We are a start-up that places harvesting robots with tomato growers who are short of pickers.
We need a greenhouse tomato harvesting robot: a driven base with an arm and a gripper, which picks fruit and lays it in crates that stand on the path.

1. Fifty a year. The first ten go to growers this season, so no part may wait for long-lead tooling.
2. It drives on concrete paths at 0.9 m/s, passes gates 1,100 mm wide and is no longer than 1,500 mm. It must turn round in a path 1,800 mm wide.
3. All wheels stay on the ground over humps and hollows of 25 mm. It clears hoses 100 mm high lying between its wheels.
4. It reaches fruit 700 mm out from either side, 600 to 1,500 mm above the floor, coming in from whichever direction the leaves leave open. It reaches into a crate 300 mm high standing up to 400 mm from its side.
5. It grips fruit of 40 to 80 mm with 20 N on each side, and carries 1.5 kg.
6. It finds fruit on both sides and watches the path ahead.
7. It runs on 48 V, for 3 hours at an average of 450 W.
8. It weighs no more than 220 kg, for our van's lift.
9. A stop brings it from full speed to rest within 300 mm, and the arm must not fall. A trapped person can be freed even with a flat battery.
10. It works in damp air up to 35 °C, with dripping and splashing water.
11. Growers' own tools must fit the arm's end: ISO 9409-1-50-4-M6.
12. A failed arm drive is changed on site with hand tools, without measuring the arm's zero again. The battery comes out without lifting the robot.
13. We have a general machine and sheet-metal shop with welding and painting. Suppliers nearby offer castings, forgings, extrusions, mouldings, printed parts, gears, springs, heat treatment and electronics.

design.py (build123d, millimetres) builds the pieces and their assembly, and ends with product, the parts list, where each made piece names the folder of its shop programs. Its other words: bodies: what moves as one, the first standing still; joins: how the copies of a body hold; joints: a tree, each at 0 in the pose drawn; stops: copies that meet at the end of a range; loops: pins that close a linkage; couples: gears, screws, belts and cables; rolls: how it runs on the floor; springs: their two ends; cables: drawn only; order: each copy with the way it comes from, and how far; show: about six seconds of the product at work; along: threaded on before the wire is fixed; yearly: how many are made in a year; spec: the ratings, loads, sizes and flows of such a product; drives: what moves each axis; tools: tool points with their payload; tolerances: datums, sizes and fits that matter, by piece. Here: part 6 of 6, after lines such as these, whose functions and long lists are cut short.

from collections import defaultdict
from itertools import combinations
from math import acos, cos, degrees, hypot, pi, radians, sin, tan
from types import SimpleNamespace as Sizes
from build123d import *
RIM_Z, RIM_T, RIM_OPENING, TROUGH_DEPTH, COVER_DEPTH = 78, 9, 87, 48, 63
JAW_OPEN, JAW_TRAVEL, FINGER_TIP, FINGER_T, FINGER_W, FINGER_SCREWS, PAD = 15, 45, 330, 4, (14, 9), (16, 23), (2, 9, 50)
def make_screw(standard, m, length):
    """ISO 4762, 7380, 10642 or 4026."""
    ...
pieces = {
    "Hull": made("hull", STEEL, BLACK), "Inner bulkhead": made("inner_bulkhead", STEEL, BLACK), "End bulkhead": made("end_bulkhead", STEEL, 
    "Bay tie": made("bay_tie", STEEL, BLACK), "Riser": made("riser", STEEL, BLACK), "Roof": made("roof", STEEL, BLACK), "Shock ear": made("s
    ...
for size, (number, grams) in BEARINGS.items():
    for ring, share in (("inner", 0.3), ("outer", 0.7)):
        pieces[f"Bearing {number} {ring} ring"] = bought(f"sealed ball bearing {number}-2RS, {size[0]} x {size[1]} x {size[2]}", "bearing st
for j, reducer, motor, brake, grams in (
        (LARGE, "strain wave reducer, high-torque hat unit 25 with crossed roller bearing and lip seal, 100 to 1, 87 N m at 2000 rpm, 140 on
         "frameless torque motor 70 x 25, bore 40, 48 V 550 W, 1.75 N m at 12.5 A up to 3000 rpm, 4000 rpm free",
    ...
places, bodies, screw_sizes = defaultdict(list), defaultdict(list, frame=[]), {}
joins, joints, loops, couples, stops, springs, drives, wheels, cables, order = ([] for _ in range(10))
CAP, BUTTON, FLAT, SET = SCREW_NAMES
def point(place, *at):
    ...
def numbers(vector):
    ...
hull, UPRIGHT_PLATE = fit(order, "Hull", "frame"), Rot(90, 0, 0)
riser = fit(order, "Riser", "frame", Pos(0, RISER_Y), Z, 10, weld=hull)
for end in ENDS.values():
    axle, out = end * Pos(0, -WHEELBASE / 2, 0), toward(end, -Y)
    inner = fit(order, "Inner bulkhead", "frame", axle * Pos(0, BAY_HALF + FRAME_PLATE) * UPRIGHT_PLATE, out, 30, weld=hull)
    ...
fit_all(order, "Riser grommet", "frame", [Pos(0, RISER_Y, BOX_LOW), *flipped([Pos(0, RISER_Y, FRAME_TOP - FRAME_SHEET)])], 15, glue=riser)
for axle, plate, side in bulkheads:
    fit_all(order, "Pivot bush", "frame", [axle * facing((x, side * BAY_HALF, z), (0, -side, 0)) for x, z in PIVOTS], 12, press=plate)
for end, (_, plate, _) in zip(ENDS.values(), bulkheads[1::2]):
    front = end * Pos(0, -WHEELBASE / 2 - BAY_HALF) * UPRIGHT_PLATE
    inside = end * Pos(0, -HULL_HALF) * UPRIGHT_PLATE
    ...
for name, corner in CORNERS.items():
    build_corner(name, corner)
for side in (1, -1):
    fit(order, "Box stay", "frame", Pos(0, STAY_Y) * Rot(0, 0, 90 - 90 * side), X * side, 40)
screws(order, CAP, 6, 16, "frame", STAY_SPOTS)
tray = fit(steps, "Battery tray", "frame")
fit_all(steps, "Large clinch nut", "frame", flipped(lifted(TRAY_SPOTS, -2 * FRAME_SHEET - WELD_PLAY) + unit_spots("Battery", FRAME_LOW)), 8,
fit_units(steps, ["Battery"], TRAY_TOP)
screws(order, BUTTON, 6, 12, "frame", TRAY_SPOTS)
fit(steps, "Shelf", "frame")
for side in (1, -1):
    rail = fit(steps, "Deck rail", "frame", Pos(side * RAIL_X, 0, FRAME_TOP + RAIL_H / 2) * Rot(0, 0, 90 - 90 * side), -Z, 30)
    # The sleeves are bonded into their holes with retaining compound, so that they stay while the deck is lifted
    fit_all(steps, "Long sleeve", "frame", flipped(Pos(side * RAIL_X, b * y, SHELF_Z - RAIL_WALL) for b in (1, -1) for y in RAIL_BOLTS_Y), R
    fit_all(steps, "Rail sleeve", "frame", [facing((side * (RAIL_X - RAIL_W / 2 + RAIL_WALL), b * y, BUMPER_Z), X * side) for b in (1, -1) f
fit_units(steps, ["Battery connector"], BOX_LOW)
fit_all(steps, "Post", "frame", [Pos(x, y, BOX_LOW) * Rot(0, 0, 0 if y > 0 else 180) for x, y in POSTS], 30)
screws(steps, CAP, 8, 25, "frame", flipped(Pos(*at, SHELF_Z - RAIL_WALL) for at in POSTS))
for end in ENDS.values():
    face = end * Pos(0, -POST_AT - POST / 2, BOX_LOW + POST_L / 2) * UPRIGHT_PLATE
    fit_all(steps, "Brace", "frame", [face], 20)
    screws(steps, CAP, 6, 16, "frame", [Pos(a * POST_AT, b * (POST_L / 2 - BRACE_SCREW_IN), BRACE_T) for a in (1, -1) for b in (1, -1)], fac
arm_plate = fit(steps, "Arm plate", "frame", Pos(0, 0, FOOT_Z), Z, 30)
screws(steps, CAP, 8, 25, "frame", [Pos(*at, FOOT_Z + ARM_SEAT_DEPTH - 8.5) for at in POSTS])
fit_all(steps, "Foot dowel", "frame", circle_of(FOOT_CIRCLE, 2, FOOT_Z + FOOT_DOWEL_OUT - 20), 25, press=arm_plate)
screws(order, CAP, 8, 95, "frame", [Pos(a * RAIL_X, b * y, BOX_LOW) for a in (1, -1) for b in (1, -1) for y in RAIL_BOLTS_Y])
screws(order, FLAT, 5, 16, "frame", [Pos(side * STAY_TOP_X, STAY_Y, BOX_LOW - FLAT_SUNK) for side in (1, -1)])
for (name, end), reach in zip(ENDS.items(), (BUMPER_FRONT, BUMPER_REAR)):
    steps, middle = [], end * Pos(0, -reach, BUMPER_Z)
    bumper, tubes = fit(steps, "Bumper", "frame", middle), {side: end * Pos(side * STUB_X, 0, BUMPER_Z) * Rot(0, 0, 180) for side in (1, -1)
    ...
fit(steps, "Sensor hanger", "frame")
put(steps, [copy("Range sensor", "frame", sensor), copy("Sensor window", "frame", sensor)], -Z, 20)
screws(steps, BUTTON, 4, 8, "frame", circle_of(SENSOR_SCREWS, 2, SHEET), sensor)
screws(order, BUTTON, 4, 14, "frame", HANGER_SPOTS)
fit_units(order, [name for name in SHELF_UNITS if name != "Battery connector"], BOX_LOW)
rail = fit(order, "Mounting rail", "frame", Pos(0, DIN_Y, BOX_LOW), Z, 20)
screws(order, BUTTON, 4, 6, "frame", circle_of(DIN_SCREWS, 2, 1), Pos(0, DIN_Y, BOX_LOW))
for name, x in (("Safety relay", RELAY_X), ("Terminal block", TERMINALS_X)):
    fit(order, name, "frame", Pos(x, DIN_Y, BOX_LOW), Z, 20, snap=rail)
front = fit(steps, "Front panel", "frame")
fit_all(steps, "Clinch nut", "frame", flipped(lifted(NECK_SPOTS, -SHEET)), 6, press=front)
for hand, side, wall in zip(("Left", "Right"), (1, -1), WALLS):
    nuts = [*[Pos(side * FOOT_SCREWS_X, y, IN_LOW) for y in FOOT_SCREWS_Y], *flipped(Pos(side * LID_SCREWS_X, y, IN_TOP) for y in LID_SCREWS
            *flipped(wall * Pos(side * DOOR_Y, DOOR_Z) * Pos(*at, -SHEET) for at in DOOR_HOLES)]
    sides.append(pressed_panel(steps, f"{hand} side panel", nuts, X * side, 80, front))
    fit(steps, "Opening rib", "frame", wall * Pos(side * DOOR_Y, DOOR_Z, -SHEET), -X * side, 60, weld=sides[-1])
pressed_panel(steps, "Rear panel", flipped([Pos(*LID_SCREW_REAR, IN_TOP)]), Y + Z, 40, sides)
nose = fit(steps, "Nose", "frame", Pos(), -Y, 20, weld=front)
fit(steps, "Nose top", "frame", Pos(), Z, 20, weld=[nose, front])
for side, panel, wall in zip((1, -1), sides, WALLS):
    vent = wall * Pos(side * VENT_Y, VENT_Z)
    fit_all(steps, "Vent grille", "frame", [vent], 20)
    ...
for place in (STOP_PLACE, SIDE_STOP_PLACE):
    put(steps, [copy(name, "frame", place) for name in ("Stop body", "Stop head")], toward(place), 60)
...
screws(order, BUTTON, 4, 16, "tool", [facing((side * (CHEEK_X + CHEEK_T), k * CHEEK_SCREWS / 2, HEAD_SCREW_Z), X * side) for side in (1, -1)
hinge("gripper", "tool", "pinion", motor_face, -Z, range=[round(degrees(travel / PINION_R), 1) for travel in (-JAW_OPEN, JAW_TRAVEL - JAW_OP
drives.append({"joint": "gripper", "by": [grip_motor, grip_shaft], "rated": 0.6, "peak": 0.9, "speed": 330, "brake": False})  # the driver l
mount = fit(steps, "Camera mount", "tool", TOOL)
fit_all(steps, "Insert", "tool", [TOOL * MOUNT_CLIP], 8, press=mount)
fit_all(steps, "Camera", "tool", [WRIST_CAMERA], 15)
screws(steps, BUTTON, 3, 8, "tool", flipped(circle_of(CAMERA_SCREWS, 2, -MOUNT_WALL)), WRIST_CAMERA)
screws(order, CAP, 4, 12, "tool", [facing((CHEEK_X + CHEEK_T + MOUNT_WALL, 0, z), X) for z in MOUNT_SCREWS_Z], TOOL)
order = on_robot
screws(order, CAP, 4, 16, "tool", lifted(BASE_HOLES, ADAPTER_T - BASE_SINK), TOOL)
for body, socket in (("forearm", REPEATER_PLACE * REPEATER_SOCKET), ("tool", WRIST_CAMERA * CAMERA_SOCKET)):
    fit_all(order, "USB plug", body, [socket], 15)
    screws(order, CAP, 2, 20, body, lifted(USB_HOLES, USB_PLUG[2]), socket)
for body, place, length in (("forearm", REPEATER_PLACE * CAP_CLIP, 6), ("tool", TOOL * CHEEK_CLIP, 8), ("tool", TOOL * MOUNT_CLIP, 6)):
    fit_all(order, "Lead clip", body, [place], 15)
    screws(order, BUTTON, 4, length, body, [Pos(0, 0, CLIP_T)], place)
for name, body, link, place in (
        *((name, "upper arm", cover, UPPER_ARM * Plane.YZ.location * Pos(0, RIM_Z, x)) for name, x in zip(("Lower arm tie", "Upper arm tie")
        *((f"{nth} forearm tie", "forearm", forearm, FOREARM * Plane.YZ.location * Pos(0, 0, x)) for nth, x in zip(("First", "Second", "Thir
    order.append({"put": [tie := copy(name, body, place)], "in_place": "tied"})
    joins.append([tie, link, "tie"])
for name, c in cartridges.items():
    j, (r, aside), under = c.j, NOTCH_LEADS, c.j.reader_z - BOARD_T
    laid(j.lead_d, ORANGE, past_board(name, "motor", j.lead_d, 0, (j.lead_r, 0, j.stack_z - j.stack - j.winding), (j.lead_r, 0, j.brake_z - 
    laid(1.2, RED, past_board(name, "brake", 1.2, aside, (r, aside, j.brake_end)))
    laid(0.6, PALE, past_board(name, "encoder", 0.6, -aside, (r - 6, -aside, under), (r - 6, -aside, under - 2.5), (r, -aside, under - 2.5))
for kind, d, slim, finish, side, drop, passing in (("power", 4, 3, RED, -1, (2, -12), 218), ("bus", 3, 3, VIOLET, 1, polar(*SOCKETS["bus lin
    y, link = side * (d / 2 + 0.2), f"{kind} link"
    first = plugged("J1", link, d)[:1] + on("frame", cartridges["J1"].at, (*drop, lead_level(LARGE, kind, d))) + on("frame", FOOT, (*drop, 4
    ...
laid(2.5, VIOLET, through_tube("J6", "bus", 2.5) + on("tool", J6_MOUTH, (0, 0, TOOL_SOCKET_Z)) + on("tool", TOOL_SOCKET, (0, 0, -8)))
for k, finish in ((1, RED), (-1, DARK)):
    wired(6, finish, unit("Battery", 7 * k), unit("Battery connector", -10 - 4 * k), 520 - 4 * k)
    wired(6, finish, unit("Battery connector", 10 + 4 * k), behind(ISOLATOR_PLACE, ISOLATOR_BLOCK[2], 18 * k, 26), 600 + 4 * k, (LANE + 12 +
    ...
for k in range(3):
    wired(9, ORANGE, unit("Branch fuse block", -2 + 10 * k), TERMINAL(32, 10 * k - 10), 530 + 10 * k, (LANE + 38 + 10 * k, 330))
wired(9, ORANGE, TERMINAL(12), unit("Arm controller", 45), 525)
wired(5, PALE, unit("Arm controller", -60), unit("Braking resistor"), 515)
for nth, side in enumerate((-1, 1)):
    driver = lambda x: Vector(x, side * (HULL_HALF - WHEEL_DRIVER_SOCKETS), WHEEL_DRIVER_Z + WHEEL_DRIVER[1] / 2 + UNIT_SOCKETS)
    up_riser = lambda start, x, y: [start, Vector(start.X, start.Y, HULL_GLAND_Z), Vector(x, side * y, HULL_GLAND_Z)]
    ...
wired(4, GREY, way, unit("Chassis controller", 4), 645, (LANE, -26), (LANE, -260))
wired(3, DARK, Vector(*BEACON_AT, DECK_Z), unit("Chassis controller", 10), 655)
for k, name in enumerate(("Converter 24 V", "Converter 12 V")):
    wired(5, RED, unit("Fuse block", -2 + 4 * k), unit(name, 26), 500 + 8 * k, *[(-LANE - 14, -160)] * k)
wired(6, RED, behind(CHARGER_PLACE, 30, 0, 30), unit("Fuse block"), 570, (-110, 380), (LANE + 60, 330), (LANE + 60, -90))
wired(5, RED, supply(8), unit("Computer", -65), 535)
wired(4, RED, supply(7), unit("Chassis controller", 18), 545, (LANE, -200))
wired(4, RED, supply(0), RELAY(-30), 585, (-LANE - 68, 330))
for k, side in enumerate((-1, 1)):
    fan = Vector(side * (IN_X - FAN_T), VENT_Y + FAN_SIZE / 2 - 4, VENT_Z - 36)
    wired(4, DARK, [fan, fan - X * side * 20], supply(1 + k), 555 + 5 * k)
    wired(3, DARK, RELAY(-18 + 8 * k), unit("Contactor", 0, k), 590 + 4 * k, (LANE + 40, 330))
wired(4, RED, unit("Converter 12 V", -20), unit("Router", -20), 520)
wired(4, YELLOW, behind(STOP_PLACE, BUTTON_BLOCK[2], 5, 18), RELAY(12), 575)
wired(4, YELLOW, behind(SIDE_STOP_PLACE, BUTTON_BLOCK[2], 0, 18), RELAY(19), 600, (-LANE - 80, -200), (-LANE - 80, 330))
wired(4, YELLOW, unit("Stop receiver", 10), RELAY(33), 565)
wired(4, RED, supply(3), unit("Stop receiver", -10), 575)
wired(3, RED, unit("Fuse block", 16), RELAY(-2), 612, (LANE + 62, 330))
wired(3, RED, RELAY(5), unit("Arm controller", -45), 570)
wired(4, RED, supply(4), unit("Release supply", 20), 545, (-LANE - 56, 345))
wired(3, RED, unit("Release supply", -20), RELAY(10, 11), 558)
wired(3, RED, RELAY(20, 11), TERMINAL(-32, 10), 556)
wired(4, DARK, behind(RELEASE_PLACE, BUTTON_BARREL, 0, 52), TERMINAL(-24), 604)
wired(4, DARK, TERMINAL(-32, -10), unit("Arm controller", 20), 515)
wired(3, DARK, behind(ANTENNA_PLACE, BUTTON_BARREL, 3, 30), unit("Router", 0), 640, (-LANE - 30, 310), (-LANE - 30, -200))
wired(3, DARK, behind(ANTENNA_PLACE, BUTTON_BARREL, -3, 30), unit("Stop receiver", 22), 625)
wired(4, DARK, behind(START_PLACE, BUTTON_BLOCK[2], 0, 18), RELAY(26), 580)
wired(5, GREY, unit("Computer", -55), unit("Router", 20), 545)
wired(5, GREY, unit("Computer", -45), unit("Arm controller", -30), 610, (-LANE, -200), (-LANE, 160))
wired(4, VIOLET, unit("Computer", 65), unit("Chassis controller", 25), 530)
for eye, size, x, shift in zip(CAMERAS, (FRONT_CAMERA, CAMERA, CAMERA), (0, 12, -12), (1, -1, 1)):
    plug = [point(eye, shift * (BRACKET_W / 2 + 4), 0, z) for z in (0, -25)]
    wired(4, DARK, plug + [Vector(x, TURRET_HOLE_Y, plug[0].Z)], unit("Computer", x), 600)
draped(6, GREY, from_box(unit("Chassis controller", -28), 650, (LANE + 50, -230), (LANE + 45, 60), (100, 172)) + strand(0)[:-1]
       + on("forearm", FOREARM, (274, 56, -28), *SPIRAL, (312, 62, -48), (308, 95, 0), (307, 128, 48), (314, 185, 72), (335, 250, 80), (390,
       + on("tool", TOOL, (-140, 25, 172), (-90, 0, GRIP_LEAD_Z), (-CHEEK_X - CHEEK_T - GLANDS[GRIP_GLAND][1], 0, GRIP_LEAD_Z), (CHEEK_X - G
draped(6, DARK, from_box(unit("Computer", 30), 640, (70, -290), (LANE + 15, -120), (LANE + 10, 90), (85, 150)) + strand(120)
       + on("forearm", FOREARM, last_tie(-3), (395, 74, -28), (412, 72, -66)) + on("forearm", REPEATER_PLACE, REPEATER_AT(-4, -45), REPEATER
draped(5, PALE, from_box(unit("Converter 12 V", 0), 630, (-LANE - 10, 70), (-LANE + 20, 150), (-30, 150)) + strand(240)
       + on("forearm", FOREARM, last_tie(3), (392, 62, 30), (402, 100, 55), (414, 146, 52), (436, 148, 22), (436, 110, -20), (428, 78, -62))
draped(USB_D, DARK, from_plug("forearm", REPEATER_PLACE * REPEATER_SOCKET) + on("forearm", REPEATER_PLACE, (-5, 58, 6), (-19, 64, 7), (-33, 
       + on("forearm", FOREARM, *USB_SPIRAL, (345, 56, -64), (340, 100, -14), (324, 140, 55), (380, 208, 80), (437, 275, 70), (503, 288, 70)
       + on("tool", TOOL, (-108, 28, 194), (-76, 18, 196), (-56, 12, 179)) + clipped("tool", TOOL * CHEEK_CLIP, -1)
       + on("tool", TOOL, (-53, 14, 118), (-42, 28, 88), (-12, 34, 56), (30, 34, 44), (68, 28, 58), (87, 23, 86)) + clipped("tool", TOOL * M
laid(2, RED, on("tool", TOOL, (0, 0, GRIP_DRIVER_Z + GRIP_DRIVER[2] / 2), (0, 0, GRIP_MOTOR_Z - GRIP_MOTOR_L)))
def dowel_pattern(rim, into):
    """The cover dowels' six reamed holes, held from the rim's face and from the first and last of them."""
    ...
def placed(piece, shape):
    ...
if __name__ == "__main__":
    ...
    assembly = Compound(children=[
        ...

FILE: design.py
        *placed("Button screw M4x16", make_screw(BUTTON, 4, 16)),  # Button screw M4x16
        *placed("Button screw M6x12", make_screw(BUTTON, 6, 12)),  # Button screw M6x12
        *placed("Cap screw M2x20", make_screw(CAP, 2, 20)),  # Cap screw M2x20
        *placed("Cap screw M2.5x6", make_screw(CAP, 2.5, 6)),  # Cap screw M2.5x6
        *placed("Cap screw M2.5x10", make_screw(CAP, 2.5, 10)),  # Cap screw M2.5x10
        *placed("Cap screw M2.5x16", make_screw(CAP, 2.5, 16)),  # Cap screw M2.5x16
        *placed("Cap screw M2.5x25", make_screw(CAP, 2.5, 25)),  # Cap screw M2.5x25
        *placed("Cap screw M3x10", make_screw(CAP, 3, 10)),  # Cap screw M3x10
        *placed("Cap screw M3x12", make_screw(CAP, 3, 12)),  # Cap screw M3x12
        *placed("Cap screw M3x14", make_screw(CAP, 3, 14)),  # Cap screw M3x14
        *placed("Cap screw M3x20", make_screw(CAP, 3, 20)),  # Cap screw M3x20
        *placed("Cap screw M3x25", make_screw(CAP, 3, 25)),  # Cap screw M3x25
        *placed("Cap screw M3x30", make_screw(CAP, 3, 30)),  # Cap screw M3x30
        *placed("Cap screw M4x8", make_screw(CAP, 4, 8)),  # Cap screw M4x8
        *placed("Cap screw M4x10", make_screw(CAP, 4, 10)),  # Cap screw M4x10
        *placed("Cap screw M4x12", make_screw(CAP, 4, 12)),  # Cap screw M4x12
        *placed("Cap screw M4x14", make_screw(CAP, 4, 14)),  # Cap screw M4x14
        *placed("Cap screw M4x16", make_screw(CAP, 4, 16)),  # Cap screw M4x16
        *placed("Cap screw M4x30", make_screw(CAP, 4, 30)),  # Cap screw M4x30
        *placed("Cap screw M4x35", make_screw(CAP, 4, 35)),  # Cap screw M4x35
        *placed("Cap screw M5x30", make_screw(CAP, 5, 30)),  # Cap screw M5x30
        *placed("Cap screw M6x10", make_screw(CAP, 6, 10)),  # Cap screw M6x10
        *placed("Cap screw M6x16", make_screw(CAP, 6, 16)),  # Cap screw M6x16
        *placed("Cap screw M6x20", make_screw(CAP, 6, 20)),  # Cap screw M6x20
        *placed("Cap screw M8x25", make_screw(CAP, 8, 25)),  # Cap screw M8x25
        *placed("Cap screw M8x75", make_screw(CAP, 8, 75)),  # Cap screw M8x75
        *placed("Cap screw M8x80", make_screw(CAP, 8, 80)),  # Cap screw M8x80
        *placed("Cap screw M8x90", make_screw(CAP, 8, 90)),  # Cap screw M8x90
        *placed("Cap screw M8x95", make_screw(CAP, 8, 95)),  # Cap screw M8x95
        *placed("Cap screw M10x16", make_screw(CAP, 10, 16)),  # Cap screw M10x16
        *placed("Countersunk screw M3x8", make_screw(FLAT, 3, 8)),  # Countersunk screw M3x8
        *placed("Countersunk screw M3x10", make_screw(FLAT, 3, 10)),  # Countersunk screw M3x10
        *placed("Countersunk screw M3x20", make_screw(FLAT, 3, 20)),  # Countersunk screw M3x20
        *placed("Countersunk screw M4x12", make_screw(FLAT, 4, 12)),  # Countersunk screw M4x12
        *placed("Countersunk screw M5x16", make_screw(FLAT, 5, 16)),  # Countersunk screw M5x16
        *placed("Set screw M3x4", make_screw(SET, 3, 4)),  # Set screw M3x4
    ])

product = {
    "name": "Greenhouse tomato harvesting robot",
    "yearly": 50,
    "pieces": pieces,
    "bodies": bodies,
    "joins": joins,
    "joints": joints,
    "loops": loops,
    "couples": couples,
    "stops": stops,
    "springs": springs,
    "drives": drives,
    "tools": [{"on": "Gripper head-1", "at": numbers(point(TOOL, 0, 0, FINGER_TIP - PAD[2] / 2)), "payload_kg": 1.5}],
    "rolls": {"along": [0, -1, 0], "wheels": wheels},
    "cables": cables,
    "tolerances": {"Upper arm": dowel_pattern(RIM_Z, -2), "Upper arm cover": dowel_pattern(0, 2)},
    "order": order,
    "show": [
        {"move": {"roll": 400, "gripper": 185}, "seconds": 1.2},
        {"move": {"J2": -30, "J3": -5, "J4": -65, "J5": 15}, "seconds": 1.1},
        {"move": {"gripper": 90}, "seconds": 0.4},
        {"move": {"J6": 90, "J2": -15, "J3": -20}, "seconds": 0.7},
        {"move": {"J1": -130, "J2": -45, "J3": -45, "J4": -45, "J5": 0}, "seconds": 1.4},
        {"move": {"gripper": 185}, "seconds": 0.3},
        {"move": {"J1": 0, "J2": 0, "J3": 0, "J4": 0, "J6": 0, "gripper": 0}, "seconds": 1.3},
    ],
    "spec": {"grams": 175000, "volts": 48, "watts": 450, "run_hours": 3, "mates": [["Tool flange-1", "PCD 50"]],
             "work": [{"drive": "gripper", "by": "motor", "out": "upper jaw", "travel": JAW_TRAVEL, "newtons": 20, "rated": 600}]},
}
